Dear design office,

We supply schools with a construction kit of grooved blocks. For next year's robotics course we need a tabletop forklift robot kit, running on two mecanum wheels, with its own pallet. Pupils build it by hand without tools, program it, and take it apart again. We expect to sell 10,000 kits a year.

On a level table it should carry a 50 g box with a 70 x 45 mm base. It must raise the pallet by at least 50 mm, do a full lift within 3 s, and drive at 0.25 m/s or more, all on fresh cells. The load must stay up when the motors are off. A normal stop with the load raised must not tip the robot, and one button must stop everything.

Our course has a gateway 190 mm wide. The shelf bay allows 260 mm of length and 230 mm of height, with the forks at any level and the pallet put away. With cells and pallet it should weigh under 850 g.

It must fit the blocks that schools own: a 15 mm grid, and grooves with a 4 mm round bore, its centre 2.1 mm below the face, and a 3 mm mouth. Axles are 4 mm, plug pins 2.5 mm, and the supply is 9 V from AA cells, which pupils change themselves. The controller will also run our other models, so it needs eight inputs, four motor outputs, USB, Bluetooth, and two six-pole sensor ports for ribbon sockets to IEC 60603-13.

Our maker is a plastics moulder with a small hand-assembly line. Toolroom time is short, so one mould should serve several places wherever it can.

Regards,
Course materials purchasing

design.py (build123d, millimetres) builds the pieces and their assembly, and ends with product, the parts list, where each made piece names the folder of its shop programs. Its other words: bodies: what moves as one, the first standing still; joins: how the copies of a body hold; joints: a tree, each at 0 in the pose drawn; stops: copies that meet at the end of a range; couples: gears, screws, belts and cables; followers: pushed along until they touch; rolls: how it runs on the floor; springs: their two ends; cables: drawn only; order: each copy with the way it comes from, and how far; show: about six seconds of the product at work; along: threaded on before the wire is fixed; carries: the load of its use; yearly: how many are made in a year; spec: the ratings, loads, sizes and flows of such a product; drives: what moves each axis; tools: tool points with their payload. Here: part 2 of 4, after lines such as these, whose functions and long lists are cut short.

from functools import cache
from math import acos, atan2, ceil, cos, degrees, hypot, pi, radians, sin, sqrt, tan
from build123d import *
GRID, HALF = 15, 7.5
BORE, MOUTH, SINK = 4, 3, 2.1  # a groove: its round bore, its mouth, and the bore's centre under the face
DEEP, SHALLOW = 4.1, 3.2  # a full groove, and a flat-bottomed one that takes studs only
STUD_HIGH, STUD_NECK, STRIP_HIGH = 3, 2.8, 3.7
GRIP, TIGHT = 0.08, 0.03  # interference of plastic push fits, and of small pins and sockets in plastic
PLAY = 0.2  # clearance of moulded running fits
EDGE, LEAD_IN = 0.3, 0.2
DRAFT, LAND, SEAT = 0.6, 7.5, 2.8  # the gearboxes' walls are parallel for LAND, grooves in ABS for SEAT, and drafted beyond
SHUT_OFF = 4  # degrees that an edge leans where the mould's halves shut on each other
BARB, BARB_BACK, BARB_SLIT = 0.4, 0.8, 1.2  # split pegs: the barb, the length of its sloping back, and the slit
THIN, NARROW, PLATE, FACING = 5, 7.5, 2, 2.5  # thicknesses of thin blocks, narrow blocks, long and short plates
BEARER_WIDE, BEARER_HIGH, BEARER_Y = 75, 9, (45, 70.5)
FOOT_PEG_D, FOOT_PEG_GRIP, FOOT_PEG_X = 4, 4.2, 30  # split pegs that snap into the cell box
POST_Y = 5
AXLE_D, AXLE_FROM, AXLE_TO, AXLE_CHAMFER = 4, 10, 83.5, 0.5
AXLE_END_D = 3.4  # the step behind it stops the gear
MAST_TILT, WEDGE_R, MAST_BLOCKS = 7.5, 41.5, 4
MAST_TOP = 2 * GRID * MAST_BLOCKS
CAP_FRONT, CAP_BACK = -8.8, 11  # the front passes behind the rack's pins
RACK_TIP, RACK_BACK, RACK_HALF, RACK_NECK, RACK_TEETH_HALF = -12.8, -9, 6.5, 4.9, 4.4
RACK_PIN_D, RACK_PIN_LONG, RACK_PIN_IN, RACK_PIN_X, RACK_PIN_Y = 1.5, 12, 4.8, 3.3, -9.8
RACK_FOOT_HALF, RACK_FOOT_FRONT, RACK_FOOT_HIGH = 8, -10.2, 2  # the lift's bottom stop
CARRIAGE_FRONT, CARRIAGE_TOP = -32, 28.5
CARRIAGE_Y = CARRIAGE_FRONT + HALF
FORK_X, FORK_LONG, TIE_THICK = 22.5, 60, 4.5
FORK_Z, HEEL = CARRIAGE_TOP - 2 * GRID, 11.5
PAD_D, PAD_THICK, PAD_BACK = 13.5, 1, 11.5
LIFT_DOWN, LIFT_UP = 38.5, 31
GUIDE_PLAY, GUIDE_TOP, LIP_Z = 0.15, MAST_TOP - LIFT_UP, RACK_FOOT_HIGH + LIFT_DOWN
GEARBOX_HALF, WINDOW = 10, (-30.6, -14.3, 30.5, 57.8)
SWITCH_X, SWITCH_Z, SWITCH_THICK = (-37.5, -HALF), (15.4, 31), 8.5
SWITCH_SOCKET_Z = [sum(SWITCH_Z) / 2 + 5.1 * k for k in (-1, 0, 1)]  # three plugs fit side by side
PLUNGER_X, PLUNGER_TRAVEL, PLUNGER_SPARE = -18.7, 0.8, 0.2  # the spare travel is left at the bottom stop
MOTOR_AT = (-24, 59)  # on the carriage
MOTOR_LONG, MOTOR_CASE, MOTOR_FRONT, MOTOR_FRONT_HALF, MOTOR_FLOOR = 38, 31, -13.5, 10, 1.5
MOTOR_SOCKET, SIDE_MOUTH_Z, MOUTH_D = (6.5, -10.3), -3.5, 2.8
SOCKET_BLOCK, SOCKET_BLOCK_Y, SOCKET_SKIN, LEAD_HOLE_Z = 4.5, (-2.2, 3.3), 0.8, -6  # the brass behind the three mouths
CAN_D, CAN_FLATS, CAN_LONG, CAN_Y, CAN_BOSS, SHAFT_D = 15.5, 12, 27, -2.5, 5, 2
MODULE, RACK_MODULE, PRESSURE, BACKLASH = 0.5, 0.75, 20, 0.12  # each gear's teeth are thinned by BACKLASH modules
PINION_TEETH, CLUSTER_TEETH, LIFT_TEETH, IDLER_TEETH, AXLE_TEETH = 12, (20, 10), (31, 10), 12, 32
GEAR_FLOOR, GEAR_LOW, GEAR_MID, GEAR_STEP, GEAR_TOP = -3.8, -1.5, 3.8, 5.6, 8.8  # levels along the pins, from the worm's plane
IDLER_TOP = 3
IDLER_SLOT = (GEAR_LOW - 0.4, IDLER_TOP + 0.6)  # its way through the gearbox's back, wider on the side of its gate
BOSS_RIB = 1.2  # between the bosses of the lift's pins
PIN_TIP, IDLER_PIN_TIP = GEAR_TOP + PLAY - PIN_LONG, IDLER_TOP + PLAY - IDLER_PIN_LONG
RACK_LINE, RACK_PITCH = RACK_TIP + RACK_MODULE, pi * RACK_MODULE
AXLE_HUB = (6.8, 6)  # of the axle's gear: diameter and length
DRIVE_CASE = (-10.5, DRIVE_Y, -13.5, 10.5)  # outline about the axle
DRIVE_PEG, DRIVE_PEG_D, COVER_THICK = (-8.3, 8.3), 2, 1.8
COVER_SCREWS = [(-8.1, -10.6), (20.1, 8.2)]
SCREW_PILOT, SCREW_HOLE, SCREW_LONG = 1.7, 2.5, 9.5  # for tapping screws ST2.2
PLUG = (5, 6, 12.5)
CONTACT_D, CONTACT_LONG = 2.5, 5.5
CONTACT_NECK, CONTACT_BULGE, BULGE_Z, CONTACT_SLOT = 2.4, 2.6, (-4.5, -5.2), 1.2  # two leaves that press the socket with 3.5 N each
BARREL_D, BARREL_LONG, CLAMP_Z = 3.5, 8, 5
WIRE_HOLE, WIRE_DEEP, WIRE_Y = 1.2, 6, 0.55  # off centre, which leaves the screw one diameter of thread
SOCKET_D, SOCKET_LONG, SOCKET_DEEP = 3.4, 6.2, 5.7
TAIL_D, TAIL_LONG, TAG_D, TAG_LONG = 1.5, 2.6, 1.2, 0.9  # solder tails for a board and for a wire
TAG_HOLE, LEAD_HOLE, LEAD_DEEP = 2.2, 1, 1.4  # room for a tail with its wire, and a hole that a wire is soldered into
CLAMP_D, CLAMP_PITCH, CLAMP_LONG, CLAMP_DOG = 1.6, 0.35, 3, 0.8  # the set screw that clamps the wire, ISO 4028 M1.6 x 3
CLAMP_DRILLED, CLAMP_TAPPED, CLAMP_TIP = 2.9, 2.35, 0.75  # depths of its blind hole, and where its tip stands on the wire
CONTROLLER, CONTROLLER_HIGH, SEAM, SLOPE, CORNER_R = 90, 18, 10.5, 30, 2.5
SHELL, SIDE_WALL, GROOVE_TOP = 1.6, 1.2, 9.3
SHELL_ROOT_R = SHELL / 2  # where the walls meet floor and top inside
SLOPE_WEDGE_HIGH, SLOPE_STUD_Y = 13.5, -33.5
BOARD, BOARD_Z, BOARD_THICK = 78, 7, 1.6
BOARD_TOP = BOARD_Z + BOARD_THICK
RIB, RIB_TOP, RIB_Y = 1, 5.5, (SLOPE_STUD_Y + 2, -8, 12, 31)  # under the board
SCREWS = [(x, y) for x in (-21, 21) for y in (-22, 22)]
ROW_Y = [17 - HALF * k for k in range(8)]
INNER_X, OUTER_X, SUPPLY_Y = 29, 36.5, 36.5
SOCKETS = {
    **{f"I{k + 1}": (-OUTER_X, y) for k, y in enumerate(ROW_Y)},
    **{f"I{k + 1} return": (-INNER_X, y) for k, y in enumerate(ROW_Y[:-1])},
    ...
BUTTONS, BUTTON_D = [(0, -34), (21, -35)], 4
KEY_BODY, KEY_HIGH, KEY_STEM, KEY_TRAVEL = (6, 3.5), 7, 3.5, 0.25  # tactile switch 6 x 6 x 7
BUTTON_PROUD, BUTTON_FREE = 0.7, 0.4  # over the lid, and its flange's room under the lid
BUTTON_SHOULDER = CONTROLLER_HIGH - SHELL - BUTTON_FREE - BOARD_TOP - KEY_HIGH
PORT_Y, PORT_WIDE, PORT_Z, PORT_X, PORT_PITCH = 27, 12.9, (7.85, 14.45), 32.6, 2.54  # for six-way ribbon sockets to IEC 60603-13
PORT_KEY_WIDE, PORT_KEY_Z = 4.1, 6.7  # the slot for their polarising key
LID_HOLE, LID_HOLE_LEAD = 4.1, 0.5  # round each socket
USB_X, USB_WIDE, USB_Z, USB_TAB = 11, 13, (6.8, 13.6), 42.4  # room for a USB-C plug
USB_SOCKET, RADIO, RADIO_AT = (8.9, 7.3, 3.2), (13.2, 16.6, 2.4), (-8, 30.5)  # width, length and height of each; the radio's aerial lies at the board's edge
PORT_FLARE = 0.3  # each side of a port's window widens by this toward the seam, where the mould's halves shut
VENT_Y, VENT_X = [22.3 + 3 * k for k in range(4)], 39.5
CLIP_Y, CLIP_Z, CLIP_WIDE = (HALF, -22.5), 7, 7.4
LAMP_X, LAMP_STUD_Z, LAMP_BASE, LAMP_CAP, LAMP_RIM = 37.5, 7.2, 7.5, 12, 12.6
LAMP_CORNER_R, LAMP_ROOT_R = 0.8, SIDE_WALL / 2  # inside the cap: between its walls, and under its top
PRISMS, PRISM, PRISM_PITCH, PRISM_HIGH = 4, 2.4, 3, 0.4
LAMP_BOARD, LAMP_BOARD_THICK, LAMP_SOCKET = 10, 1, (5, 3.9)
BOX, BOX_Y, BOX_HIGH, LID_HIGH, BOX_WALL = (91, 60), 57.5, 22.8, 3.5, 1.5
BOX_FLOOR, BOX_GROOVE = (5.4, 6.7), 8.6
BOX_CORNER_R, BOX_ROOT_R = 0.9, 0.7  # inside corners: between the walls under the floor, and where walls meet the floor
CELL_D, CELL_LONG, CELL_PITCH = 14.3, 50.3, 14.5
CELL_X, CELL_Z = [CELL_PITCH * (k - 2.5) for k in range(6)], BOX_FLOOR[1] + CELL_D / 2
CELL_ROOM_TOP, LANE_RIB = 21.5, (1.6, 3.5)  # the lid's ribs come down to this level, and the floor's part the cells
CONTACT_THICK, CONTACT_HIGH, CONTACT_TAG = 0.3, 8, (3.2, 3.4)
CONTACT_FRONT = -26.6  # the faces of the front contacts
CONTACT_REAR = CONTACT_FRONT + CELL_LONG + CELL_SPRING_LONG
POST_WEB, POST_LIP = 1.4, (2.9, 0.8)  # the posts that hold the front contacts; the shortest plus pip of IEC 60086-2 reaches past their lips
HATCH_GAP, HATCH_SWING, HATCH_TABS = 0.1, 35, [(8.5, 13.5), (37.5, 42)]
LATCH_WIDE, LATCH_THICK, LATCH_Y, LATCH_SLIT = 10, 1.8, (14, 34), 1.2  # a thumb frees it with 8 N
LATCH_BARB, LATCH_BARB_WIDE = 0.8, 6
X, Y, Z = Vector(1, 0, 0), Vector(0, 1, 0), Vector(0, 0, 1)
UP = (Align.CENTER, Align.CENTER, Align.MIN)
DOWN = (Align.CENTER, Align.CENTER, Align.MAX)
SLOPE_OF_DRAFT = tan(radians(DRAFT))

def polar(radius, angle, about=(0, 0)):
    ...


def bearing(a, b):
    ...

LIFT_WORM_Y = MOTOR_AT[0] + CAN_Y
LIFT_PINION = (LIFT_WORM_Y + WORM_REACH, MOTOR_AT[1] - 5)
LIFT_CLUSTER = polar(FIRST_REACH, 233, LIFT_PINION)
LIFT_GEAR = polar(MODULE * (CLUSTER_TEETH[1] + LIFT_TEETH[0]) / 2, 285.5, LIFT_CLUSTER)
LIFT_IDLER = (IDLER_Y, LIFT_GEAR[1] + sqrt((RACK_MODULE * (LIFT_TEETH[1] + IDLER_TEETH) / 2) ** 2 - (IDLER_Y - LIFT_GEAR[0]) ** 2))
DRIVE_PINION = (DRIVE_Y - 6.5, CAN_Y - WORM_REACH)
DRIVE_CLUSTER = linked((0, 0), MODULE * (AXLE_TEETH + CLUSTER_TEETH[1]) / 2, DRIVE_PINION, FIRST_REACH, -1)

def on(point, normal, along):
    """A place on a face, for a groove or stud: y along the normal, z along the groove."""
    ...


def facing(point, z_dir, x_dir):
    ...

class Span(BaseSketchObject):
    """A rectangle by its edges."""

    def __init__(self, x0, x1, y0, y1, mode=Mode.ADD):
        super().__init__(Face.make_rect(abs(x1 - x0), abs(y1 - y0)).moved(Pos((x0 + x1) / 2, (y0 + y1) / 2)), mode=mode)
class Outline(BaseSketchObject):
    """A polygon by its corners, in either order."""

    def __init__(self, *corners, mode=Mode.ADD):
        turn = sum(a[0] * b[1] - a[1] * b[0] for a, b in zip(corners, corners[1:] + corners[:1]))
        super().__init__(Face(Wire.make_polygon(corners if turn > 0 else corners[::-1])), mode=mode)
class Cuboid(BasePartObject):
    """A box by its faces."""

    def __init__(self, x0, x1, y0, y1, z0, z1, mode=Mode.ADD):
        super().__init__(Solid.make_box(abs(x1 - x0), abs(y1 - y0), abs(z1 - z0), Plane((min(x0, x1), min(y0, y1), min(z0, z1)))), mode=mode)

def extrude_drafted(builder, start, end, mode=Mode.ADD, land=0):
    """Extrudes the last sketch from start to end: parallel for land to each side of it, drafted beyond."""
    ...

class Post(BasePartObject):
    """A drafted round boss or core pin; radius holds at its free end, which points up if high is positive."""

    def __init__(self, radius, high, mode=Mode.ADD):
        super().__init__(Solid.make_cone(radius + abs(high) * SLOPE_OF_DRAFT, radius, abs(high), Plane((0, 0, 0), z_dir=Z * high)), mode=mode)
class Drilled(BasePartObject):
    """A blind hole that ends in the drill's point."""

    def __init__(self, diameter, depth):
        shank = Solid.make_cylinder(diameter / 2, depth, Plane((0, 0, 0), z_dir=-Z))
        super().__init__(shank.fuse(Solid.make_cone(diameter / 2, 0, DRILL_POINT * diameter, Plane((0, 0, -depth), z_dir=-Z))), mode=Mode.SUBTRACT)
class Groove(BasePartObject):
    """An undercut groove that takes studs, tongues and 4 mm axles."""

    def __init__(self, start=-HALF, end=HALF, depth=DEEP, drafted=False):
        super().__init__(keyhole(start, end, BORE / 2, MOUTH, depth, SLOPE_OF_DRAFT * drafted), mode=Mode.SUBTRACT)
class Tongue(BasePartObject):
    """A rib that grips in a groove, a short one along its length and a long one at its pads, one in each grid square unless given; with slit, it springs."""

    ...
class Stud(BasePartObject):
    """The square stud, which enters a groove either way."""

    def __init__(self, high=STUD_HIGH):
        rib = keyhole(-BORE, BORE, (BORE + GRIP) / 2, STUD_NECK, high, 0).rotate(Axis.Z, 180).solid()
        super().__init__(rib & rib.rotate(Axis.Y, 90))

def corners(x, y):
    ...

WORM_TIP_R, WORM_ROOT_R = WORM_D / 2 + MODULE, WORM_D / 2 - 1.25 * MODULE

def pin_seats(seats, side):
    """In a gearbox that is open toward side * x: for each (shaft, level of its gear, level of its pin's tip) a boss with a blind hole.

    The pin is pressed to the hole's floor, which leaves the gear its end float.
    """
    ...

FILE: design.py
def make_left_gearbox():
    """The left wheel's gearbox, about the axle and the worm's plane; open inboard."""
    front, rear, bottom, top = DRIVE_CASE
    step = 2.5  # the lower part begins behind the axle
    with BuildPart() as case:
        with BuildSketch(Plane.YZ):
            Span(*DRIVE_CASE)
        extrude_drafted(case, -GEARBOX_HALF, 0, land=LAND)
        with BuildSketch(Plane.YZ):
            Span(-HALF, rear, -HALF, HALF)
        extrude_drafted(case, 0, GRID, land=LAND)
        with BuildSketch(Plane.YZ):
            Span(step, rear, bottom, -HALF + 1)
        extrude_drafted(case, 0, GEARBOX_HALF, land=LAND)
        with BuildSketch(Plane.YZ.offset(-GEAR_FLOOR)):  # the gears' room
            Outline((-6, 6), (-6, -6), (step + 1.5, -6), (step + 1.5, bottom + 1.1), (rear - 1.5, bottom + 1.1), (rear - 1.5, 6))
        extrude_drafted(case, GEAR_FLOOR - GEARBOX_HALF, 0, Mode.SUBTRACT)
        for (y, z), teeth, level in (((0, 0), AXLE_TEETH, GEAR_STEP), (DRIVE_CLUSTER, CLUSTER_TEETH[0], GEAR_MID)):
            with Locations(facing((-GEARBOX_HALF, y, z), X, Y)):
                Post(MODULE * (teeth + 2) / 2 + 0.3, GEARBOX_HALF - level + EDGE, mode=Mode.SUBTRACT)
        with Locations(facing((-GEAR_FLOOR, 0, 0), -X, Y)):  # the axle's bearing
            Post(AXLE_HUB[0] / 2, GEAR_TOP - AXLE_HUB[1] - PLAY - GEAR_FLOOR)
        with BuildSketch(Plane.YZ.offset(SHELL - GEAR_FLOOR)):  # outboard core
            Outline((-2.4, 6), (-2.4, -6), (step + 1.5, -6), (step + 1.5, bottom + 1.1), (rear - 1.5, bottom + 1.1), (rear - 1.5, 6))
            with Locations(DRIVE_PINION, DRIVE_CLUSTER):
                Circle(1.9, mode=Mode.SUBTRACT)
            Circle(3.4, mode=Mode.SUBTRACT)
        extrude_drafted(case, 0, GRID - SHELL + GEAR_FLOOR, Mode.SUBTRACT)
        Cuboid(GEARBOX_HALF, GRID, step + 2.5, rear - 2.5, bottom, -4, mode=Mode.SUBTRACT)  # the pins' bosses end here
        with BuildSketch(Plane.YZ.offset(-3.5)):  # core under the axle
            Span(front + 4.8, step - 1.3, bottom + 1.3, -HALF - 0.5)
        extrude_drafted(case, 0, 3.5, Mode.SUBTRACT)
        with BuildSketch(Plane.XY):  # it bears at both ends, and is drafted between them
            Outline((-GEARBOX_HALF, 0), (-GEARBOX_HALF, (AXLE_D + PLAY) / 2), (4, (AXLE_D + PLAY) / 2), (HALF, AXLE_D / 2 + 0.07), (GRID, AXLE_D / 2 + 0.07), (GRID, 0))
        revolve(axis=Axis.X, mode=Mode.SUBTRACT)
        pin_seats([(DRIVE_PINION, GEAR_LOW, PIN_TIP), (DRIVE_CLUSTER, GEAR_MID, PIN_TIP)], -1)
        with Locations(facing((0, rear, CAN_Y), -Y, X)):
            Cylinder(WORM_TIP_R + PLAY, 2, align=UP, mode=Mode.SUBTRACT)
        Cuboid(-THIN, THIN, rear - 10, rear + 23, bottom - FACING, bottom)  # the arm that slides along the motor
        with Locations(on((0, rear, bottom), Z, Y)):
            Tongue(4, 23)
        with Locations(on((0, POST_Y, top), Z, X)):
            Tongue(-HALF, 0)
        with Locations(on((HALF + 1, -HALF, 0), -Y, X)):
            Groove(-3.2, HALF - 1, SHALLOW)
        with Locations(facing((-GEARBOX_HALF + 1, *DRIVE_PEG), -X, Y)):
            Post(DRIVE_PEG_D / 2, COVER_THICK + 1)
        with Locations(*[facing((-GEARBOX_HALF, y, z), X, Y) for y, z in COVER_SCREWS]):
            pilot = SCREW_LONG - COVER_THICK + 0.6
            Post((SCREW_PILOT - pilot * SLOPE_OF_DRAFT) / 2, pilot, mode=Mode.SUBTRACT)
    return case.part


def make_right_gearbox():
    with BuildPart() as case:
        add(make_left_gearbox())
        mirror(about=Plane.YZ, mode=Mode.REPLACE)
    return case.part


def make_gearbox_cover():
    with BuildPart() as cover:
        with BuildSketch(Plane.YZ) as outline:
            Span(*DRIVE_CASE)
            fillet(outline.vertices(), 0.8)
            with Locations(DRIVE_PEG):
                Circle((DRIVE_PEG_D + PLAY) / 2, mode=Mode.SUBTRACT)
            with Locations(*COVER_SCREWS):
                Circle(SCREW_HOLE / 2, mode=Mode.SUBTRACT)
        extrude(amount=COVER_THICK / 2, both=True)
        with Locations(facing((0, 0, 0), X, Y)):  # a collar takes the axle gear's thrust and keeps its web clear; one on each face, for either hand
            Cylinder(AXLE_HUB[0] / 2, COVER_THICK + 2 * (GEARBOX_HALF - GEAR_TOP - PLAY))
            Hole((AXLE_END_D + PLAY) / 2)
    return cover.part


# ---------------------------------------------------------------- mast and carriage, in the mast's frame
WEDGE_TOP = Pos(0, WEDGE_R, 0) * Rot(-MAST_TILT, 0, 0) * Pos(0, -WEDGE_R, 0)


def make_mast_wedge():
    front, back = (WEDGE_TOP * Pos(0, y, 0) for y in (-HALF, HALF))
    with BuildPart() as wedge:
        with BuildSketch(Plane.YZ):
            Outline((-HALF, 0), (HALF, 0), (back.position.Y, back.position.Z), (front.position.Y, front.position.Z))
        extrude(amount=HALF, both=True)
        chamfer(wedge.edges(), EDGE)
        with BuildSketch(Plane.YZ):
            with Locations((-4, 3), (4, 2.4)):
                SlotOverall(4, 2)
        extrude(amount=HALF, both=True, mode=Mode.SUBTRACT)  # cores
        with Locations(on((0, 0, 0), -Z, Y), WEDGE_TOP * on((0, 0, 0), Z, X)):
            Stud()
    return wedge.part


def make_mast_cap():
    with BuildPart() as cap:
        Cuboid(-HALF, HALF, CAP_FRONT, CAP_BACK, 0, NARROW)
        stop_edge = cap.edges().filter_by(Axis.X).group_by(Axis.Y)[0].sort_by(Axis.Z)[0]  # stays square: the gearbox's upper lips land behind it
        chamfer([edge for edge in cap.edges() if edge != stop_edge], EDGE)
        with Locations(on((0, CAP_FRONT, NARROW / 2), -Y, X)):
            Groove()
        with Locations(on((0, 0, 0), -Z, X)):
            Groove(depth=SHALLOW)
        with BuildSketch(Plane.YZ):
            with Locations((5.8, NARROW / 2)):
                Ellipse(1.6, 2.1)
            Span(-1.6, 1.6, 4.8, 6.5)
        extrude(amount=HALF, both=True, mode=Mode.SUBTRACT)
    return cap.part


RACK_GAPS = [MAST_TOP - RACK_PITCH * (k + 0.8) for k in range(50)]


def make_rack():
    root = RACK_LINE + 1.25 * RACK_MODULE
    gap = lambda y: (RACK_PITCH / 2 + BACKLASH * RACK_MODULE) / 2 + (RACK_LINE - y) * tan(radians(PRESSURE))
    with BuildPart() as rack:
        with BuildSketch():
            Span(-RACK_HALF, RACK_HALF, RACK_TIP, RACK_BACK)
            Span(-RACK_NECK, RACK_NECK, RACK_BACK, -HALF)
        extrude(amount=MAST_TOP)
        Cuboid(-RACK_FOOT_HALF, RACK_FOOT_HALF, RACK_FOOT_FRONT, -HALF, 0, RACK_FOOT_HIGH)  # the gearbox's lower lips land on it
        with BuildSketch(Plane.YZ):
            with Locations(*[(0, z) for z in RACK_GAPS]):
                Outline((RACK_TIP, -gap(RACK_TIP)), (root, -gap(root)), (root, gap(root)), (RACK_TIP, gap(RACK_TIP)))
        extrude(amount=RACK_TEETH_HALF, both=True, mode=Mode.SUBTRACT)
        with BuildSketch(Plane.XZ.offset(-RACK_TIP)):  # the edges are serrated at the teeth's pitch
            with Locations(*[(0, z) for z in RACK_GAPS]):
                for side in (-1, 1):
                    Outline((side * RACK_HALF, -0.9), (side * (RACK_HALF - 0.8), -0.3), (side * (RACK_HALF - 0.8), 0.3), (side * RACK_HALF, 0.9))
        extrude(amount=-2.4, mode=Mode.SUBTRACT)
        with Locations(on((0, -HALF, 0), Y, Z)):
            Tongue(0, MAST_TOP, pads=2)  # each pad grips two of the mast's blocks, at their joint
        with Locations(*[(x, RACK_PIN_Y, MAST_TOP) for x in (-RACK_PIN_X, RACK_PIN_X)]):
            Cylinder((RACK_PIN_D - TIGHT) / 2, RACK_PIN_IN, align=DOWN, mode=Mode.SUBTRACT)
    return rack.part


def make_rack_pin():
    with BuildPart() as pin:
        Cylinder(RACK_PIN_D / 2, RACK_PIN_LONG, align=UP)  # knurled where it stands in the rack
        chamfer(pin.edges().filter_by(GeomType.CIRCLE), RACK_PIN_D / 8)
    return pin.part


CHANNEL_HALF, CHANNEL_FRONT, GUIDE_BACK = RACK_HALF + GUIDE_PLAY, RACK_TIP - GUIDE_PLAY, -10.4
LIPS = ((LIP_Z, LIP_Z + LAND), (GUIDE_TOP - LAND, GUIDE_TOP))
FRONT_GROOVE_Z = CARRIAGE_TOP + HALF
WORM_WINDOW = (3, 46)  # half its width, and its foot


def make_lift_gearbox():
    """Open on its left; its back runs up behind the motor, and four lips wrap the rack's edges."""
    motor_back, top = MOTOR_AT[0] + HALF, MOTOR_AT[1]
    seats = [(LIFT_PINION, GEAR_LOW, PIN_TIP), (LIFT_CLUSTER, GEAR_MID, PIN_TIP), (LIFT_GEAR, GEAR_LOW, PIN_TIP), (LIFT_IDLER, GEAR_LOW, IDLER_PIN_TIP)]
    with BuildPart() as case:
        with BuildSketch(Plane.YZ):
            Outline((CARRIAGE_FRONT, CARRIAGE_TOP), (GUIDE_BACK, CARRIAGE_TOP), (GUIDE_BACK, GUIDE_TOP), (motor_back, GUIDE_TOP), (motor_back, top), (CARRIAGE_FRONT, top))
        extrude_drafted(case, -GEARBOX_HALF, GEARBOX_HALF, land=LAND)
        for low, high in LIPS:
            for side in (-1, 1):
                Cuboid(side * (RACK_NECK + PLAY), side * (CHANNEL_HALF + 1.5), GUIDE_BACK - 1, -HALF - PLAY, low, high)
        Cuboid(-CHANNEL_HALF, CHANNEL_HALF, CHANNEL_FRONT, RACK_BACK + GUIDE_PLAY, CARRIAGE_TOP, GUIDE_TOP, mode=Mode.SUBTRACT)
        with BuildSketch(Plane.XY.offset(LIP_Z)):  # the channel opens out below the lips
            Span(-CHANNEL_HALF, CHANNEL_HALF, CHANNEL_FRONT, -HALF)
        extrude_drafted(case, CARRIAGE_TOP - LIP_Z, 0, Mode.SUBTRACT)
        with BuildSketch(Plane.YZ.offset(GEAR_FLOOR)):
            Span(*WINDOW)
        extrude_drafted(case, 0, GEARBOX_HALF - GEAR_FLOOR, Mode.SUBTRACT)
        for (y, z), teeth in ((LIFT_GEAR, LIFT_TEETH[0]), (LIFT_CLUSTER, CLUSTER_TEETH[0])):
            with Locations(facing((GEARBOX_HALF, y, z), -X, Y)):
                Post(MODULE * (teeth + 2) / 2 + 0.2, GEARBOX_HALF - GEAR_MID + EDGE, mode=Mode.SUBTRACT)
        Cuboid(GEAR_FLOOR, IDLER_TOP + PLAY, CARRIAGE_FRONT + 1, CARRIAGE_FRONT + SHALLOW + 1, CARRIAGE_TOP + 1, FRONT_GROOVE_Z + THIN)
        with Locations(on((0, CARRIAGE_FRONT, CARRIAGE_TOP + 3.5), -Y, Z)):
            Groove(-3.5, HALF, SHALLOW)
        Cuboid(*IDLER_SLOT, WINDOW[1] - 1, CHANNEL_FRONT, LIFT_IDLER[1] - 5.2, LIFT_IDLER[1] + 5.2, mode=Mode.SUBTRACT)
        Cuboid(-WORM_WINDOW[0], WORM_WINDOW[0], CARRIAGE_FRONT, WINDOW[0], WORM_WINDOW[1], top, mode=Mode.SUBTRACT)
        Cuboid(-WORM_WINDOW[0], WORM_WINDOW[0], CARRIAGE_FRONT, LIFT_WORM_Y, WINDOW[3] - 0.5, top, mode=Mode.SUBTRACT)
        with Locations((0, LIFT_WORM_Y, top)):
            Cylinder(WORM_TIP_R + PLAY, 2, align=DOWN, mode=Mode.SUBTRACT)
        with Locations(*[facing((x, CARRIAGE_FRONT, top - 1.4), Y, X) for x in (-THIN, THIN)]):
            Cylinder(0.75, 0.8, align=UP, mode=Mode.SUBTRACT)
        with BuildSketch(Plane.YZ.offset(-GEARBOX_HALF)):  # core in the far side
            Span(*WINDOW)
            with Locations(*[shaft for shaft, *_ in seats]):
                Circle(1.8, mode=Mode.SUBTRACT)
            for (a, *_), (b, *_) in zip(seats, seats[1:]):  # ribs from boss to boss hold the gears in mesh
                with Locations(Location((*a, 0), bearing(a, b))):
                    Span(0, hypot(b[0] - a[0], b[1] - a[1]), -BOSS_RIB / 2, BOSS_RIB / 2, mode=Mode.SUBTRACT)
            Span(LIFT_IDLER[0], WINDOW[1], LIFT_IDLER[1] - 1.8, LIFT_IDLER[1] + 1.8, mode=Mode.SUBTRACT)
        extrude(amount=GEARBOX_HALF + GEAR_FLOOR - SHELL, mode=Mode.SUBTRACT)
        pin_seats(seats, 1)
        with Locations(on((0, motor_back, top), -Y, Z)):
            Tongue(4, GUIDE_TOP - top)
        with Locations(on((0, CARRIAGE_Y, CARRIAGE_TOP), -Z, X)):
            Stud()
    return case.part


def make_fork_base():
    with BuildPart() as base:
        with BuildSketch(Plane.YZ):  # its heel is bevelled level, and passes 2 over the floor at the bottom of the stroke
            Outline((-GRID, 0), (-GRID, -THIN), (GRID - HEEL, -THIN), (GRID, HEEL * tan(radians(MAST_TILT)) - THIN), (GRID, 0))
        extrude(amount=HALF, both=True)
        chamfer([edge for edge in base.edges() if abs(edge.center().Y - GRID + HEEL) > 0.1], EDGE)
        with Locations(*[on((0, y, 0), Z, X) for y in (-HALF, HALF)]):
            Groove(depth=SHALLOW)
        with BuildSketch(Plane.XY.offset(-THIN)):
            RectangleRounded(12, 8, 1)
            with Locations((0, -12.3), (0, 12.3)):
                RectangleRounded(12, 2.4, 1)
        extrude(amount=THIN - PLATE, taper=1, mode=Mode.SUBTRACT)  # cores
    return base.part


def make_tie_plate():
    with BuildPart() as tie:
        Box(2 * GRID, GRID, TIE_THICK, align=DOWN)
        chamfer(tie.edges(), EDGE)
        with BuildSketch(Plane.XY.offset(-TIE_THICK)):
            with GridLocations(14, 0, 2, 1):
                RectangleRounded(12, 11, 1)
        extrude(amount=TIE_THICK - PLATE, mode=Mode.SUBTRACT)  # cores
        with Locations(*[on((side * (HALF + NARROW / 2), 0, 0), Z, Y) for side in (-1, 1)]):
            Tongue(slit=True)
    return tie.part


def make_fork_pad():
    with BuildPart() as pad:
        Cylinder(PAD_D / 2, PAD_THICK, align=UP)
    return pad.part


STRIKER_Z = SWITCH_Z[1] + PLUNGER_SPARE + LIFT_DOWN


def make_striker():
    """On the lift motor's right side; its arm presses the push button at the bottom of the stroke, and touches only its plunger."""
    front, low = MOTOR_AT[0] - HALF, MOTOR_AT[1]
    with BuildPart() as striker:
        Cuboid(-GRID - PLATE, -GRID, front, front + GRID, low, low + GRID)
        chamfer(striker.edges(), EDGE)
        with BuildSketch(Plane.YZ.offset(-GRID - PLATE + 0.5)):
            Outline((front, low + 2.5), (front + 13, low + 2.5), (front + 21, STRIKER_Z), (3.5, STRIKER_Z), (3.5, low + GRID), (front + 13, low + GRID - 1), (front + 10, low + 12), (front, low + 12))
        extrude(amount=-3.8)
        with BuildSketch(Plane.XZ.offset(EDGE - front - GRID)):  # a hook under the motor sets its height
            Outline((-GRID - PLATE, low + 1), (-GRID - PLATE, low - PLATE), (STUD_HIGH - GRID, low - PLATE), (STUD_HIGH - GRID, low), (-GRID, low), (-GRID, low + 1))
        extrude(amount=3)
        with Locations(on((-GRID, MOTOR_AT[0], low + 11), X, Z)):
            Stud()
    return striker.part


# The push button: a grooved-block case round a subminiature microswitch
MICRO_L = 12.8  # case length
MICRO_H = 6.5  # case height
MICRO_T = 5.8  # case thickness
MICRO_BELOW = 1.5  # mounting holes above the case's foot
MICRO_PITCH = 6.5  # between the mounting holes
MICRO_HOLE = 2  # mounting hole
MICRO_PX = -1.5  # plunger from the middle, along x
MICRO_PD = 1.6  # plunger diameter
MICRO_TX = [-5.08, 0, 5.08]  # terminals along x
MICRO_TERM_W = 1.2  # terminal width
MICRO_TERM_L = 3.5  # terminal length
MICRO_TERM_T = 0.5  # terminal thickness
MICRO_FREE = 5.9  # actuator's top at rest, above the holes
MICRO_PLACE = Pos(PLUNGER_X - MICRO_PX, MICRO_T / 2, SWITCH_Z[1] + PLUNGER_TRAVEL - MICRO_FREE) * Rot(90, 0, 0)
SWITCH_PINS = [(MICRO_PLACE.position.X + x, MICRO_PLACE.position.Z) for x in (-MICRO_PITCH / 2, MICRO_PITCH / 2)]
SWITCH_ROOM = (SWITCH_X[0] + SOCKET_LONG + 0.8, SWITCH_X[1] - 2, SWITCH_Z[0] + SIDE_WALL, SWITCH_Z[1] - SIDE_WALL)
SWITCH_BACK, SWITCH_PEG_D = MICRO_T / 2 + 0.1, MICRO_HOLE - 0.1


def make_switch_case():
    middle = MICRO_PLACE.position.X
    with BuildPart() as case:
        Cuboid(*SWITCH_X, -SWITCH_THICK / 2, SWITCH_BACK, *SWITCH_Z)
        chamfer(case.faces().sort_by(Axis.Y)[0].edges(), EDGE)
        with BuildSketch(Plane.XZ.offset(MICRO_T / 2)):
            Span(*SWITCH_ROOM)
            Span(middle - MICRO_L / 2 - 0.1, middle + MICRO_L / 2 + 0.1, SWITCH_ROOM[2], SWITCH_Z[1])
        extrude(amount=-SWITCH_THICK, mode=Mode.SUBTRACT)
        with Locations(*[facing((x, -MICRO_T / 2, z), Y, X) for x, z in SWITCH_PINS]):
            Cylinder(SWITCH_PEG_D / 2, MICRO_T / 2 + SWITCH_THICK / 2, align=UP)
        with Locations(*[facing((SWITCH_X[0], 0, z), X, Y) for z in SWITCH_SOCKET_Z]):
            Cylinder((SOCKET_D - TIGHT) / 2, SOCKET_LONG, align=UP, mode=Mode.SUBTRACT)
            Cylinder(TAG_HOLE / 2, SOCKET_LONG + TAG_LONG, align=UP, mode=Mode.SUBTRACT)
        with Locations(on((SWITCH_X[1], 0, 0), X, Z)):  # runs down the mast's groove and stands on the wedge
            Tongue(0, SWITCH_Z[1] - THIN)
    return case.part


def make_switch_lid():
    with BuildPart() as lid:
        with BuildSketch(Plane.XZ.offset(-SWITCH_BACK)):
            Span(*SWITCH_X, *SWITCH_Z)
            with Locations(*SWITCH_PINS):
                Circle((SWITCH_PEG_D - GRIP) / 2, mode=Mode.SUBTRACT)
        extrude(amount=SWITCH_BACK - SWITCH_THICK / 2)
    return lid.part


def make_micro_case():
    top = MICRO_H - MICRO_BELOW
    with BuildPart() as case:
        with Locations((0, top - MICRO_H / 2, MICRO_T / 2)):
            Box(MICRO_L, MICRO_H, MICRO_T)
        chamfer(case.edges().filter_by(Axis.Z), 0.4)
        with Locations((-MICRO_PITCH / 2, 0, MICRO_T / 2), (MICRO_PITCH / 2, 0, MICRO_T / 2)):
            Cylinder(MICRO_HOLE / 2, MICRO_T, mode=Mode.SUBTRACT)
        with Locations(Location((MICRO_PX, top - 1, MICRO_T / 2), (90, 0, 0))):
            Cylinder(MICRO_PD / 2 + 0.05, 2.4, mode=Mode.SUBTRACT)  # the plunger's guide
        with BuildSketch(Plane.XY.offset(MICRO_T - 1.2)):
            with Locations((0, top - MICRO_H / 2)):
                Rectangle(MICRO_L, MICRO_H)
                Rectangle(MICRO_L - 0.4, MICRO_H - 0.4, mode=Mode.SUBTRACT)
        extrude(amount=0.15, mode=Mode.SUBTRACT)  # joint of case and cover
    return case.part


def make_micro_plunger():
    foot = MICRO_H - MICRO_BELOW - 1.2
    with BuildPart() as plunger:
        with Locations(Location((MICRO_PX, (MICRO_FREE + foot) / 2, MICRO_T / 2), (90, 0, 0))):
            Cylinder(MICRO_PD / 2, MICRO_FREE - foot)
        fillet(plunger.edges().group_by(Axis.Y)[-1], MICRO_PD / 5)
    return plunger.part


def make_micro_terminals():
    with BuildPart() as tabs:
        with Locations(*[(x, -MICRO_BELOW - MICRO_TERM_L / 2, MICRO_T / 2) for x in MICRO_TX]):
            Box(MICRO_TERM_T, MICRO_TERM_L, MICRO_TERM_W)
    return tabs.part


# ---------------------------------------------------------------- plugs and sockets
def make_plug_sleeve():
    wide, deep, high = PLUG
    with BuildPart() as sleeve:
        Box(wide, deep, high, align=UP)
        chamfer(sleeve.edges(), 0.25)
        Cylinder((BARREL_D - TIGHT) / 2, BARREL_LONG, align=UP, mode=Mode.SUBTRACT)
        with Locations((0, 0, BARREL_LONG)):
            Cone(1.2, 1.3, high - BARREL_LONG, align=UP, mode=Mode.SUBTRACT)
        with Locations(facing((0, 0, CLAMP_Z), -Y, X)):
            Cylinder(CLAMP_D / 2 + PLAY, deep, align=UP, mode=Mode.SUBTRACT)
        with BuildSketch(Plane.YZ.offset(wide / 2), Plane.YZ.offset(0.3 - wide / 2)):
            with Locations((1.3, 9.6), (1.3, 3.4)):
                Circle(0.5)
            Span(-1.9, -1.2, 4.2, 8.4)
        extrude(amount=-0.3, mode=Mode.SUBTRACT)
    return sleeve.part


def make_plug_pin():
    neck, bulge, barrel = CONTACT_NECK / 2, CONTACT_BULGE / 2, BARREL_D / 2
    with BuildPart() as pin:
        with BuildSketch(Plane.XZ):
            Outline((0, -CONTACT_LONG), (bulge - PLAY, -CONTACT_LONG), (bulge, BULGE_Z[1]), (bulge, BULGE_Z[0]), (neck, BULGE_Z[0] + EDGE), (neck, 0),
                    (barrel, 0), (barrel, BARREL_LONG - EDGE), (barrel - EDGE, BARREL_LONG), (0, BARREL_LONG))
        revolve(axis=Axis.Z)
        Box(BARREL_D, CONTACT_SLOT, CONTACT_LONG, align=DOWN, mode=Mode.SUBTRACT)
        with Locations((0, WIRE_Y, BARREL_LONG)):
            Drilled(WIRE_HOLE, WIRE_DEEP)
        with Locations(facing((0, -barrel, CLAMP_Z), -Y, X)):
            Drilled(CLAMP_D - CLAMP_PITCH, CLAMP_DRILLED)
            Cylinder(CLAMP_D / 2, CLAMP_TAPPED, align=DOWN, mode=Mode.SUBTRACT)
    return pin.part


def make_plug_screw():
    """Its dog point presses the wire against the far wall of its hole; its outer end keys the sleeve to the pin."""
    with BuildPart() as screw:
        Cylinder(CLAMP_D / 2, CLAMP_LONG - CLAMP_DOG, align=DOWN)
        chamfer(screw.edges().sort_by(Axis.Z)[0], 0.19)
        Cylinder(CLAMP_DOG / 2, CLAMP_LONG, align=DOWN)
        with BuildSketch():
            RegularPolygon(0.35, 6, major_radius=False)
        extrude(amount=-1.2, mode=Mode.SUBTRACT)
    return screw.part


def make_socket():
    """Blind, so that no solder runs in; its wire is soldered to the tail before it is pressed in to a shoulder."""
    with BuildPart() as socket:
        Cylinder(SOCKET_D / 2, SOCKET_LONG, align=DOWN)  # knurled to grip in plastic
        chamfer(socket.edges().sort_by(Axis.Z)[0], LEAD_IN)
        Cylinder(TAG_D / 2, SOCKET_LONG + TAG_LONG, align=DOWN)
        Hole(CONTACT_D / 2, SOCKET_DEEP)
    return socket.part


def make_motor_socket():
    """Takes a plug from the top, the front or the side; its wire is soldered in before it is pressed into the cap from below."""
    mouths = (0, 0, SIDE_MOUTH_Z)
    with BuildPart() as socket:
        Cuboid(-SOCKET_BLOCK / 2, SOCKET_BLOCK / 2, *SOCKET_BLOCK_Y, MOTOR_CASE - MOTOR_LONG, -SOCKET_SKIN)
        with Locations(facing(mouths, Z, X + Y), facing(mouths, X, Y + Z), facing(mouths, Y, X + Z)):
            Hole(CONTACT_D / 2)
        with Locations(facing((0, SOCKET_BLOCK_Y[1], LEAD_HOLE_Z), Y, X)):
            Drilled(LEAD_HOLE, LEAD_DEEP)
    return socket.part


BOARD_SOCKET_LONG, BOARD_SOCKET_DEEP = CONTROLLER_HIGH - BOARD_TOP, 6.5


def make_board_socket():
    with BuildPart() as socket:
        Cylinder(SOCKET_D / 2, BOARD_SOCKET_LONG, align=DOWN)
        chamfer(socket.edges().sort_by(Axis.Z)[-1], LEAD_IN)
        Cylinder(TAIL_D / 2, BOARD_SOCKET_LONG + TAIL_LONG, align=DOWN)  # soldered in the board
        Drilled(CONTACT_D, BOARD_SOCKET_DEEP)
    return socket.part


# ---------------------------------------------------------------- controller and lamp
SLOPE_TOP = Pos(0, 0, SLOPE_WEDGE_HIGH) * Rot(SLOPE, 0, 0)


def make_slope_wedge():
    front, back = (polar(reach, SLOPE, (0, SLOPE_WEDGE_HIGH)) for reach in (-HALF, HALF))
    with BuildPart() as wedge:
        with BuildSketch(Plane.YZ):
            Outline((-HALF, 0), (HALF, 0), back, front)
        extrude(amount=HALF, both=True)
        chamfer(wedge.edges(), EDGE)
        with Locations(on((0, 0, 0), -Z, Y)):
            Groove(depth=SHALLOW)
        with BuildSketch(Plane.YZ.offset(-HALF)):
            Outline((-5, 5), (5.4, 5), (4.8, 14), (-4.8, 8.6))
        extrude(amount=GRID - PLATE, taper=1, mode=Mode.SUBTRACT)  # core
        with Locations(SLOPE_TOP * on((0, 0, 0), Z, Y)):
            Tongue(0.5 - HALF, (BORE + GRIP) / 2)
    return wedge.part


EDGE_X = CONTROLLER / 2
CONTROLLER_GROOVES = [
    *[(side * EDGE_X + Y * y, side) for side in (X, -X) for y in (-37.5, -22.5, -HALF, HALF, 37.5)],
    *[(side * EDGE_X + X * x, side) for side in (Y, -Y) for x in (-37.5, -22.5, 22.5, 37.5)],
]
LATCH_MARKS = [(side * EDGE_X + Y * -30, side) for side in (X, -X)] + [(-Y * EDGE_X + X * x, -Y) for x in (-30, 30)]
SLOPE_GROOVE = (-EDGE_X - SLOPE_STUD_Y + THIN, THIN + (BORE + GRIP) / 2)


def port_notches(shell, past=0, reach=1):
    """The halves of the ports' windows in the base (shell 0) or the lid (1). They run on past the seam, and reach beyond the wall."""
    ports = [(side * EDGE_X + Y * PORT_Y, side, PORT_WIDE, PORT_Z[shell]) for side in (X, -X)]
    rim = SEAM + (-past if shell else past)
    with BuildPart() as notches:
        for point, side, wide, end in [*ports, (Y * EDGE_X + X * USB_X, Y, USB_WIDE, USB_Z[shell])]:
            mouth = wide / 2 + PORT_FLARE * (rim - end) / (SEAM - end)
            with BuildSketch(Plane(point - side * 2.5, x_dir=Z.cross(side), z_dir=side)):
                Outline((-wide / 2, end), (wide / 2, end), (mouth, rim), (-mouth, rim))
                if not shell and side != Y:
                    mouth = PORT_KEY_WIDE / 2 + (end - PORT_KEY_Z) * tan(radians(SHUT_OFF))
                    Outline((-PORT_KEY_WIDE / 2, PORT_KEY_Z), (PORT_KEY_WIDE / 2, PORT_KEY_Z), (mouth, end), (-mouth, end))
            extrude(amount=2.5 + reach)
    return notches.part


def make_controller_base():
    inside = CONTROLLER - 2 * SIDE_WALL
    with BuildPart() as base:
        with BuildSketch(Plane.XY.offset(SEAM)):
            RectangleRounded(CONTROLLER, CONTROLLER, CORNER_R)
        extrude_drafted(base, -SEAM, 0)
        chamfer(base.faces().sort_by(Axis.Z)[0].edges(), 0.6)
        chamfer(base.faces().sort_by(Axis.Z)[-1].edges(), 0.2)
        with BuildSketch(Plane.XY.offset(SEAM)):  # the lip that centres the lid
            RectangleRounded(inside - PLAY, inside - PLAY, CORNER_R - SIDE_WALL)
        extrude(amount=1)
        with BuildSketch(Plane.XY.offset(SHELL)):
            RectangleRounded(inside - 2.4, inside - 2.4, 1)
        extrude(amount=SEAM, taper=-DRAFT, mode=Mode.SUBTRACT)
        fillet(base.edges(Select.LAST).group_by(Axis.Z)[0], SHELL_ROOT_R)
        with BuildSketch(Plane.XY.offset(RIB_TOP)):  # ribs lead a push on the plugs down to the wedges
            with Locations((-GRID, 0), (GRID, 0)):
                Rectangle(RIB, inside - 1)
            with Locations(*[(0, y) for y in RIB_Y]):
                Rectangle(inside - 1, RIB)
        extrude(amount=SHELL - RIB_TOP, taper=-DRAFT)
        with Locations(*[on(point + Z * SHELL, side, Z) for point, side in CONTROLLER_GROOVES]):
            with Locations((0, -3.3)):
                add(groove_boss(SEAM - PLAY - SHELL))
        with Locations(*[on(point + Z * GROOVE_TOP, side, Z) for point, side in CONTROLLER_GROOVES]):
            Groove(-GROOVE_TOP, 0, drafted=True)
        for x in (-GRID, GRID):  # grooves for the slope wedges
            Cuboid(x - 3.2, x + 3.2, 1 - EDGE_X, SLOPE_STUD_Y + 3.3, 1, SHALLOW + 1.3)
            with Locations(on((x, SLOPE_STUD_Y - THIN, 0), -Z, Y)):
                Groove(*SLOPE_GROOVE, SHALLOW)
        with Locations(*[(x, y, 1) for x, y in SCREWS]):
            Post(3.7, BOARD_Z - 1)
        with Locations(*SCREWS):
            Post(2.5, BOARD_Z - SHELL, mode=Mode.SUBTRACT)
            Cylinder(SCREW_HOLE / 2, BOARD_Z, align=UP, mode=Mode.SUBTRACT)
        with Locations(*[(side * (INNER_X + OUTER_X) / 2, y, 1) for side in (-1, 1) for y in (ROW_Y[2] - HALF / 2, ROW_Y[-1] + HALF / 2)], (9, -35, 1), (26, RIB_Y[-1], 1)):
            Post(1.1, BOARD_Z - 1)  # posts under the sockets and buttons
        with Locations(*[on(point + Z * 3.6, side, Z) for point, side in LATCH_MARKS]):
            Box(7, 2, 2, mode=Mode.SUBTRACT)
        add(port_notches(0, past=1), mode=Mode.SUBTRACT)
    return base.part


def groove_boss(high):
    with BuildPart() as boss:
        with BuildSketch():
            Rectangle(6.6, 4.2)
        extrude(amount=high, taper=DRAFT)
    return boss.part

def make_controller_lid():
    ceiling = CONTROLLER_HIGH - SHELL
    with BuildPart() as lid:
        with BuildSketch(Plane.XY.offset(SEAM)):
            RectangleRounded(CONTROLLER, CONTROLLER, CORNER_R)
        extrude(amount=CONTROLLER_HIGH - SEAM, taper=1)
        fillet(lid.faces().sort_by(Axis.Z)[-1].edges(), 1.1)
        with BuildSketch(Plane.XY.offset(SEAM)):
            RectangleRounded(CONTROLLER - 2 * SIDE_WALL, CONTROLLER - 2 * SIDE_WALL, CORNER_R - SIDE_WALL)
        extrude(amount=ceiling - SEAM, taper=1, mode=Mode.SUBTRACT)
        fillet(lid.edges(Select.LAST).group_by(Axis.Z)[-1], SHELL_ROOT_R)
        with Locations(*[(x, y, BOARD_TOP) for x, y in SCREWS]):
            Cone(2.2, 2.35, ceiling - BOARD_TOP, align=UP)
            Cylinder(SCREW_PILOT / 2, ceiling - BOARD_TOP - 0.3, align=UP, mode=Mode.SUBTRACT)
        with Locations(*[(x, y, ceiling) for x, y in SOCKETS.values()]):
            Cone(LID_HOLE / 2 + LID_HOLE_LEAD, LID_HOLE / 2, LID_HOLE_LEAD, align=UP, mode=Mode.SUBTRACT)
        with BuildSketch(Plane.XY.offset(ceiling)):
            with Locations(*SOCKETS.values()):
                Circle(LID_HOLE / 2)
            with Locations(*BUTTONS):
                Circle(BUTTON_D / 2 + PLAY)
            with Locations(*[(side * VENT_X, y) for side in (-1, 1) for y in VENT_Y]):
                SlotOverall(6.5, 1.3)
        extrude(amount=SHELL, mode=Mode.SUBTRACT)
        add(port_notches(1), mode=Mode.SUBTRACT)
    return lid.part


PORT_PINS = [(x, y * PORT_PITCH) for x in (0, PORT_PITCH) for y in (-1, 0, 1)]
PORT_HOLE, TAIL_HOLE = 1, 1.7


def make_controller_board():
    with BuildPart() as board:
        with BuildSketch() as outline:
            Rectangle(BOARD, BOARD)
            Span(USB_X - 6, USB_X + 6, 0, USB_TAB)
            fillet(outline.vertices(), 1)
            with Locations(*SCREWS):
                Circle(SCREW_HOLE / 2, mode=Mode.SUBTRACT)
            with Locations(*SOCKETS.values()):
                Circle(TAIL_HOLE / 2, mode=Mode.SUBTRACT)
            with Locations(*[(side * (PORT_X + x), PORT_Y + y) for side in (-1, 1) for x, y in PORT_PINS]):
                Circle(PORT_HOLE / 2, mode=Mode.SUBTRACT)
        extrude(amount=BOARD_THICK)
    return board.part


def make_port_header():
    """Right-angle pin header 2 x 3, its pins toward +x."""
    with BuildPart() as header:
        Cuboid(3.9, 3.9 + PORT_PITCH, -1.5 * PORT_PITCH, 1.5 * PORT_PITCH, 0, 2 * PORT_PITCH)
        for x, y in PORT_PINS:
            level = 1.5 * PORT_PITCH - x
            Cuboid(x - 0.32, x + 0.32, y - 0.32, y + 0.32, -2.8, level + 0.32)
            Cuboid(x, EDGE_X - PORT_X - 0.3, y - 0.32, y + 0.32, level - 0.32, level + 0.32)
    return header.part


def make_usb_socket():
    """USB-C receptacle, its mouth toward +y."""
    wide, long, high = USB_SOCKET
    with BuildPart() as usb:
        with BuildSketch(Plane.XZ):
            with Locations((0, high / 2)):
                RectangleRounded(wide, high, 1.3)
        extrude(amount=long)
        with BuildSketch(Plane.XZ):
            with Locations((0, high / 2)):
                RectangleRounded(wide - 0.6, high - 0.6, 1)
                Rectangle(6.7, 0.7, mode=Mode.SUBTRACT)  # the tongue with its contacts
        extrude(amount=long - 1, mode=Mode.SUBTRACT)
    return usb.part


def make_radio_module():
    """Its bare end, toward +y, carries the aerial."""
    wide, long, high = RADIO
    with BuildPart() as radio:
        Box(wide, long, 0.8, align=UP)
        Cuboid(0.5 - wide / 2, wide / 2 - 0.5, 0.5 - long / 2, long / 2 - 5.5, 0.8, high)
    return radio.part


def make_key_switch():
    wide, high = KEY_BODY
    with BuildPart() as key:
        Box(wide, wide, high, align=UP)
        with Locations((0, 0, high)):
            Cylinder(KEY_STEM / 2 + 0.05, 0.8 + KEY_TRAVEL, align=DOWN, mode=Mode.SUBTRACT)
        with Locations(*corners(3.7, 2.25)):
            Box(1.6, 0.7, 0.3, align=UP)
    return key.part


def make_key_stem():
    with BuildPart() as stem:
        with Locations((0, 0, KEY_HIGH)):
            Cylinder(KEY_STEM / 2, KEY_HIGH - KEY_BODY[1] + 0.8, align=DOWN)
        chamfer(stem.edges().sort_by(Axis.Z)[-1], 0.15)
    return stem.part


def make_button():
    """Pushed onto the key's stem; its flange keeps it under the lid."""
    with BuildPart() as button:
        Cylinder(BUTTON_D / 2, BUTTON_SHOULDER + BUTTON_FREE + SHELL + BUTTON_PROUD, align=UP)
        fillet(button.edges().sort_by(Axis.Z)[-1], 0.5)
        with Locations((0, 0, BUTTON_SHOULDER)):
            Cylinder(2.9, BUTTON_SHOULDER + 2, align=DOWN)
        Cylinder((KEY_STEM - TIGHT) / 2, 2, align=DOWN, mode=Mode.SUBTRACT)
    return button.part


def make_case_screw():
    with BuildPart() as screw:  # ST2.2 with a pan head
        with BuildSketch(Plane.XZ):
            Outline((0, -SCREW_LONG), (0.2, -SCREW_LONG), (1.1, 1.76 - SCREW_LONG), (1.1, 0), (2.1, 0), (2.1, 1.06), (1.4, 1.83), (0, 1.83))
        revolve(axis=Axis.Z)
        with Locations((0, 0, 1.83)):
            Box(2.2, 0.5, 1.2, align=DOWN, mode=Mode.SUBTRACT)
            Box(0.5, 2.2, 1.2, align=DOWN, mode=Mode.SUBTRACT)
    return screw.part


def make_cable_clip():
    """Two sprung arms, reaching along +y from the face that it is studded to."""
    with BuildPart() as clip:
        with BuildSketch():
            with BuildLine():
                Polyline((0, 3.2), (0, 0), (7, 0), (7, 1.2), (4, 5))
                ThreePointArc((4, 5), (4, 8.2), (1.5, 11))
                Polyline((1.5, 11), (2, 12.2), (1, 12.6), (0.4, 10.3))
                ThreePointArc((0.4, 10.3), (3.1, 6.6), (0, 3.2))
            make_face()
            mirror(about=Plane.YZ)
        extrude(amount=CLIP_WIDE / 2, both=True)
        with Locations(on((0, 0, 0), -Y, X)):
            Stud()
    return clip.part


def make_lamp_wedge():
    """Three faces of one grid square each; the top one is level."""
    tip, normal = (0, -GRID * sin(radians(60))), Vector(0, -cos(radians(SLOPE)), -sin(radians(SLOPE)))
    with BuildPart() as wedge:
        with BuildSketch(Plane.YZ):
            Outline((-HALF, 0), (HALF, 0), tip)
        extrude(amount=HALF, both=True)
        chamfer(wedge.edges().filter_by(Axis.X), 0.6)
        with Locations(on((0, 0, 0), Z, X)):
            Groove()
        with Locations(facing((-HALF, 0, -7.2), X, Y)):
            Post(1.4, GRID - PLATE, mode=Mode.SUBTRACT)  # core
        with Locations(on((0, -HALF / 2, tip[1] / 2), normal, X)):
            Stud()
    return wedge.part


def make_lamp_base():
    x, z = LAMP_SOCKET
    with BuildPart() as base:
        Box(GRID, GRID, LAMP_BASE, align=UP)
        chamfer(base.edges(), EDGE)
        with BuildSketch(Plane.XY.offset(LAMP_BASE)):  # the rim that holds board and cap
            RectangleRounded(LAMP_RIM + GRIP, LAMP_RIM + GRIP, LAMP_CORNER_R + GRIP / 2)
            Rectangle(LAMP_BOARD - GRIP, LAMP_BOARD - GRIP, mode=Mode.SUBTRACT)
        extrude(amount=2)
        with BuildSketch(Plane.XY.offset(LAMP_BASE)):
            Rectangle(4.8, 8.6)
            Rectangle(LAMP_BOARD - GRIP, GRID - 2 * SOCKET_LONG)
        extrude(amount=PLATE - LAMP_BASE, mode=Mode.SUBTRACT)
        with Locations(*[facing((side * x, end * HALF, z), Y * end, X) for side in (-1, 1) for end in (-1, 1)]):
            CounterBoreHole(TAG_HOLE / 2, (SOCKET_D - TIGHT) / 2, SOCKET_LONG, HALF)
        with Locations((0, -HALF, 5), (0, HALF, 5)):
            Box(4, 2.4, 2, mode=Mode.SUBTRACT)
        with Locations(on((0, 0, 0), -Z, X)):
            Stud()
    return base.part


def make_lamp_cap():
    with BuildPart() as cap:
        with BuildSketch():
            RectangleRounded(GRID, GRID, 0.6)
        extrude(amount=LAMP_CAP, taper=DRAFT)
        fillet(cap.faces().sort_by(Axis.Z)[-1].edges(), 0.4)
        with BuildSketch(Plane.XY.offset(LAMP_CAP)):  # a sunk field of prisms spreads the light
            Rectangle(LAMP_RIM, LAMP_RIM)
        extrude(amount=-PRISM_HIGH, mode=Mode.SUBTRACT)
        with BuildSketch(Plane.XY.offset(LAMP_CAP - PRISM_HIGH)):
            with GridLocations(PRISM_PITCH, PRISM_PITCH, PRISMS, PRISMS):
                Rectangle(PRISM, PRISM)
        extrude(amount=PRISM_HIGH, taper=60)
        with BuildSketch(Plane.XY.offset(SEAT)) as inside:
            RectangleRounded(LAMP_RIM, LAMP_RIM, LAMP_CORNER_R)
        extrude(amount=LAMP_CAP - PRISM_HIGH - SIDE_WALL - SEAT, taper=DRAFT, mode=Mode.SUBTRACT)
        fillet(cap.edges(Select.LAST).group_by(Axis.Z)[-1], LAMP_ROOT_R)
        extrude(inside.sketch, -SEAT, mode=Mode.SUBTRACT)
    return cap.part


LED_PITCH, LAMP_PADS, LAMP_HOLE = 2.54, [(-3.6, 0), (3.6, 0)], 0.9


def make_lamp_board():
    with BuildPart() as board:
        with BuildSketch():
            RectangleRounded(LAMP_BOARD, LAMP_BOARD, 0.5)
            with Locations((0, -LED_PITCH / 2), (0, LED_PITCH / 2), *LAMP_PADS):
                Circle(LAMP_HOLE / 2, mode=Mode.SUBTRACT)
        extrude(amount=LAMP_BOARD_THICK)
    return board.part


def make_led():
    with BuildPart() as led:  # LED 5
        Cylinder(2.5, 8.6, align=UP)
        fillet(led.edges().sort_by(Axis.Z)[-1], 2.4)
        Cylinder(2.9, 1, align=UP)
        with Locations((-LED_PITCH / 2, 0), (LED_PITCH / 2, 0)):
            Box(0.5, 0.5, 4, align=DOWN)
    return led.part


# ---------------------------------------------------------------- cell box
BOX_GROOVES = [
    *[(side * BOX[0] / 2 + Y * y, side) for side in (X, -X) for y in (-22.5, -HALF, 0, HALF, 22.5)],
    *[(-Y * BOX[1] / 2 + X * x, -Y) for x in (-GRID, GRID)],
]
BRIDGES = [(-CELL_PITCH, -1), (CELL_PITCH, -1), (-2 * CELL_PITCH, 1), (0, 1), (2 * CELL_PITCH, 1)]  # x, and the end of the box
END_CONTACTS = [(CELL_X[0], -1), (CELL_X[-1], -1)]
MINUS_ENDS = [(x, -(-1) ** k) for k, x in enumerate(CELL_X)]
BRIDGE_WIDE, END_WIDE, CONTACT_FOOT = 2 * CELL_PITCH - POST_WEB, CELL_PITCH - POST_WEB, CELL_Z - CONTACT_HIGH / 2
BOX_PEGS = [(x, y - BOX_Y) for x in (-FOOT_PEG_X, FOOT_PEG_X) for y in BEARER_Y]
BOX_INSIDE = (BOX[0] - 2 * BOX_WALL - 0.4, BOX[1] - 2 * BOX_WALL - 0.4)  # at the floor
LID_TOP, LID_CEILING = BOX_HIGH + LID_HIGH, BOX_HIGH + LID_HIGH - BOX_WALL
HATCH_HINGE = (BOX_INSIDE[1] / 2, BOX_HIGH)  # the inner edge of the lid's rear skirt, as (y, z)


def contact_posts(feet=False):
    """Seen from above: T-posts that take the front contacts' edges, or the feet under them, and a rib behind each cell."""
    wall, half, reach = 1 - BOX[1] / 2, (POST_WEB + GRIP) / 2, BOX[0] / 2 - 1
    for x in [CELL_PITCH * k for k in (-3, -2, 0, 2, 3)]:
        Span(x - half, x + half, wall, CONTACT_FRONT)
        Span(max(x - POST_LIP[0] / 2, -reach), min(x + POST_LIP[0] / 2, reach), wall if feet else CONTACT_FRONT, CONTACT_FRONT + POST_LIP[1])
    for x in CELL_X:
        Span(x - POST_WEB / 2, x + POST_WEB / 2, wall, CONTACT_FRONT - CONTACT_THICK)


def box_groove_boss():
    """Bevelled, to clear the outer cells."""
    back, top, bevel = -SHALLOW - 1, BOX_GROOVE + 0.9, 0.8
    with BuildPart() as boss:
        with BuildSketch(Plane.YZ):
            Outline((-1, BOX_FLOOR[0]), (back, BOX_FLOOR[0]), (back, top - bevel), (back + bevel, top), (-1, top))
        extrude(amount=3.8, both=True)
    return boss.part


def box_hollow():
    """The room under the floor, round the bosses of the grooves and the sockets for the bearers' pegs with their ribs."""
    under, rear = BOX_FLOOR[0], BOX[1] / 2
    with BuildPart() as hollow:
        with BuildSketch(Plane.XY.offset(under)) as plan:
            Rectangle(*BOX_INSIDE)
            with Locations(*[on(point, side, Z) for point, side in BOX_GROOVES]):
                Span(-3.8, 3.8, -SHALLOW - 1, 0, mode=Mode.SUBTRACT)
            with Locations(*[Location((x, y, 0), 90 + 90 * x / abs(x)) for x, y in BOX_PEGS]):
                Circle(FOOT_PEG_D / 2 + 1.7, mode=Mode.SUBTRACT)
            with Locations(*[(0, y - BOX_Y) for y in BEARER_Y]):
                Rectangle(2 * FOOT_PEG_X, 1.1, mode=Mode.SUBTRACT)
            fillet(plan.vertices(), BOX_CORNER_R)
        extrude_drafted(hollow, -under, 0)
        fillet(hollow.edges().group_by(Axis.Z)[-1], BOX_ROOT_R)
        with BuildSketch(Plane.XY.offset(under)):  # the way to the latch
            Span(-LATCH_WIDE / 2 - LATCH_SLIT, LATCH_WIDE / 2 + LATCH_SLIT, LATCH_Y[1] - GRID, rear + 1)
        extrude_drafted(hollow, -under, 0)
    return hollow.part


def make_cell_box():
    """Open at the rear, where the cells slide in."""
    under, floor, rear = *BOX_FLOOR, BOX[1] / 2
    with BuildPart() as box:
        with BuildSketch(Plane.XY.offset(floor)):
            RectangleRounded(*BOX, 3)
        extrude_drafted(box, -floor, BOX_HIGH - floor)
        chamfer(box.faces().sort_by(Axis.Z)[-1].edges(), 0.25)
        with BuildSketch(Plane.XY.offset(floor)) as inside:
            Span(-BOX_INSIDE[0] / 2, BOX_INSIDE[0] / 2, -BOX_INSIDE[1] / 2, rear + 1)
            fillet(inside.vertices().group_by(Axis.Y)[0], 1.5)
        extrude(amount=BOX_HIGH - floor, taper=-DRAFT, mode=Mode.SUBTRACT)
        fillet([edge for edge in box.edges(Select.LAST).group_by(Axis.Z)[0] if edge.center().Y < CONTACT_REAR], BOX_ROOT_R)
        add(box_hollow(), mode=Mode.SUBTRACT)
        with Locations(*[(x, y, floor) for x, y in BOX_PEGS]):
            Post(FOOT_PEG_D / 2 + BARB + PLAY, FOOT_PEG_GRIP - floor, mode=Mode.SUBTRACT)
        with Locations(*BOX_PEGS):
            Post(FOOT_PEG_D / 2, FOOT_PEG_GRIP, mode=Mode.SUBTRACT)
        with Locations(*[on(point, side, Z) for point, side in BOX_GROOVES]):
            add(box_groove_boss())
        with BuildSketch(Plane.XY.offset(CONTACT_FOOT)):
            contact_posts()
        extrude_drafted(box, 0, CONTACT_HIGH, land=SEAT)
        with BuildSketch(Plane.XY.offset(CONTACT_FOOT)):
            contact_posts(feet=True)
        extrude(amount=floor - CONTACT_FOOT, taper=-DRAFT)
        with BuildSketch(Plane.XY.offset(floor)):  # ribs between the cells; the rear ones stop the hatch
            with Locations(*[(CELL_PITCH * k, 0) for k in (-2, -1, 0, 1, 2)]):
                Rectangle(LANE_RIB[0], GRID)
            with Locations(*[(CELL_PITCH * k, 0) for k in (-2, -1, 1, 2)]):
                Span(-LANE_RIB[0] / 2, LANE_RIB[0] / 2, 18, CONTACT_REAR - HATCH_GAP)
        extrude_drafted(box, 0, LANE_RIB[1])
        with Locations(*[on(point + Z * BOX_GROOVE, side, Z) for point, side in BOX_GROOVES]):
            Groove(-BOX_GROOVE, 0, SHALLOW, drafted=True)
        Cuboid(-LATCH_WIDE / 2 - LATCH_SLIT, LATCH_WIDE / 2 + LATCH_SLIT, LATCH_Y[0], rear + 1, under, floor, mode=Mode.SUBTRACT)
        Cuboid(-LATCH_WIDE / 2, LATCH_WIDE / 2, LATCH_Y[0] - 0.6, LATCH_Y[1], floor - LATCH_THICK, floor)  # the hatch's latch, its end a tab for the thumb
        with BuildSketch(Plane.YZ):  # its barb lies between the cells' ways, and has a ramp of 30 degrees
            with Locations((rear + HATCH_GAP, floor)):
                Outline((0, 0), (0, LATCH_BARB), (0.4, LATCH_BARB), (0.4 + LATCH_BARB / tan(radians(30)), 0))
        extrude(amount=LATCH_BARB_WIDE / 2, both=True)
    return box.part
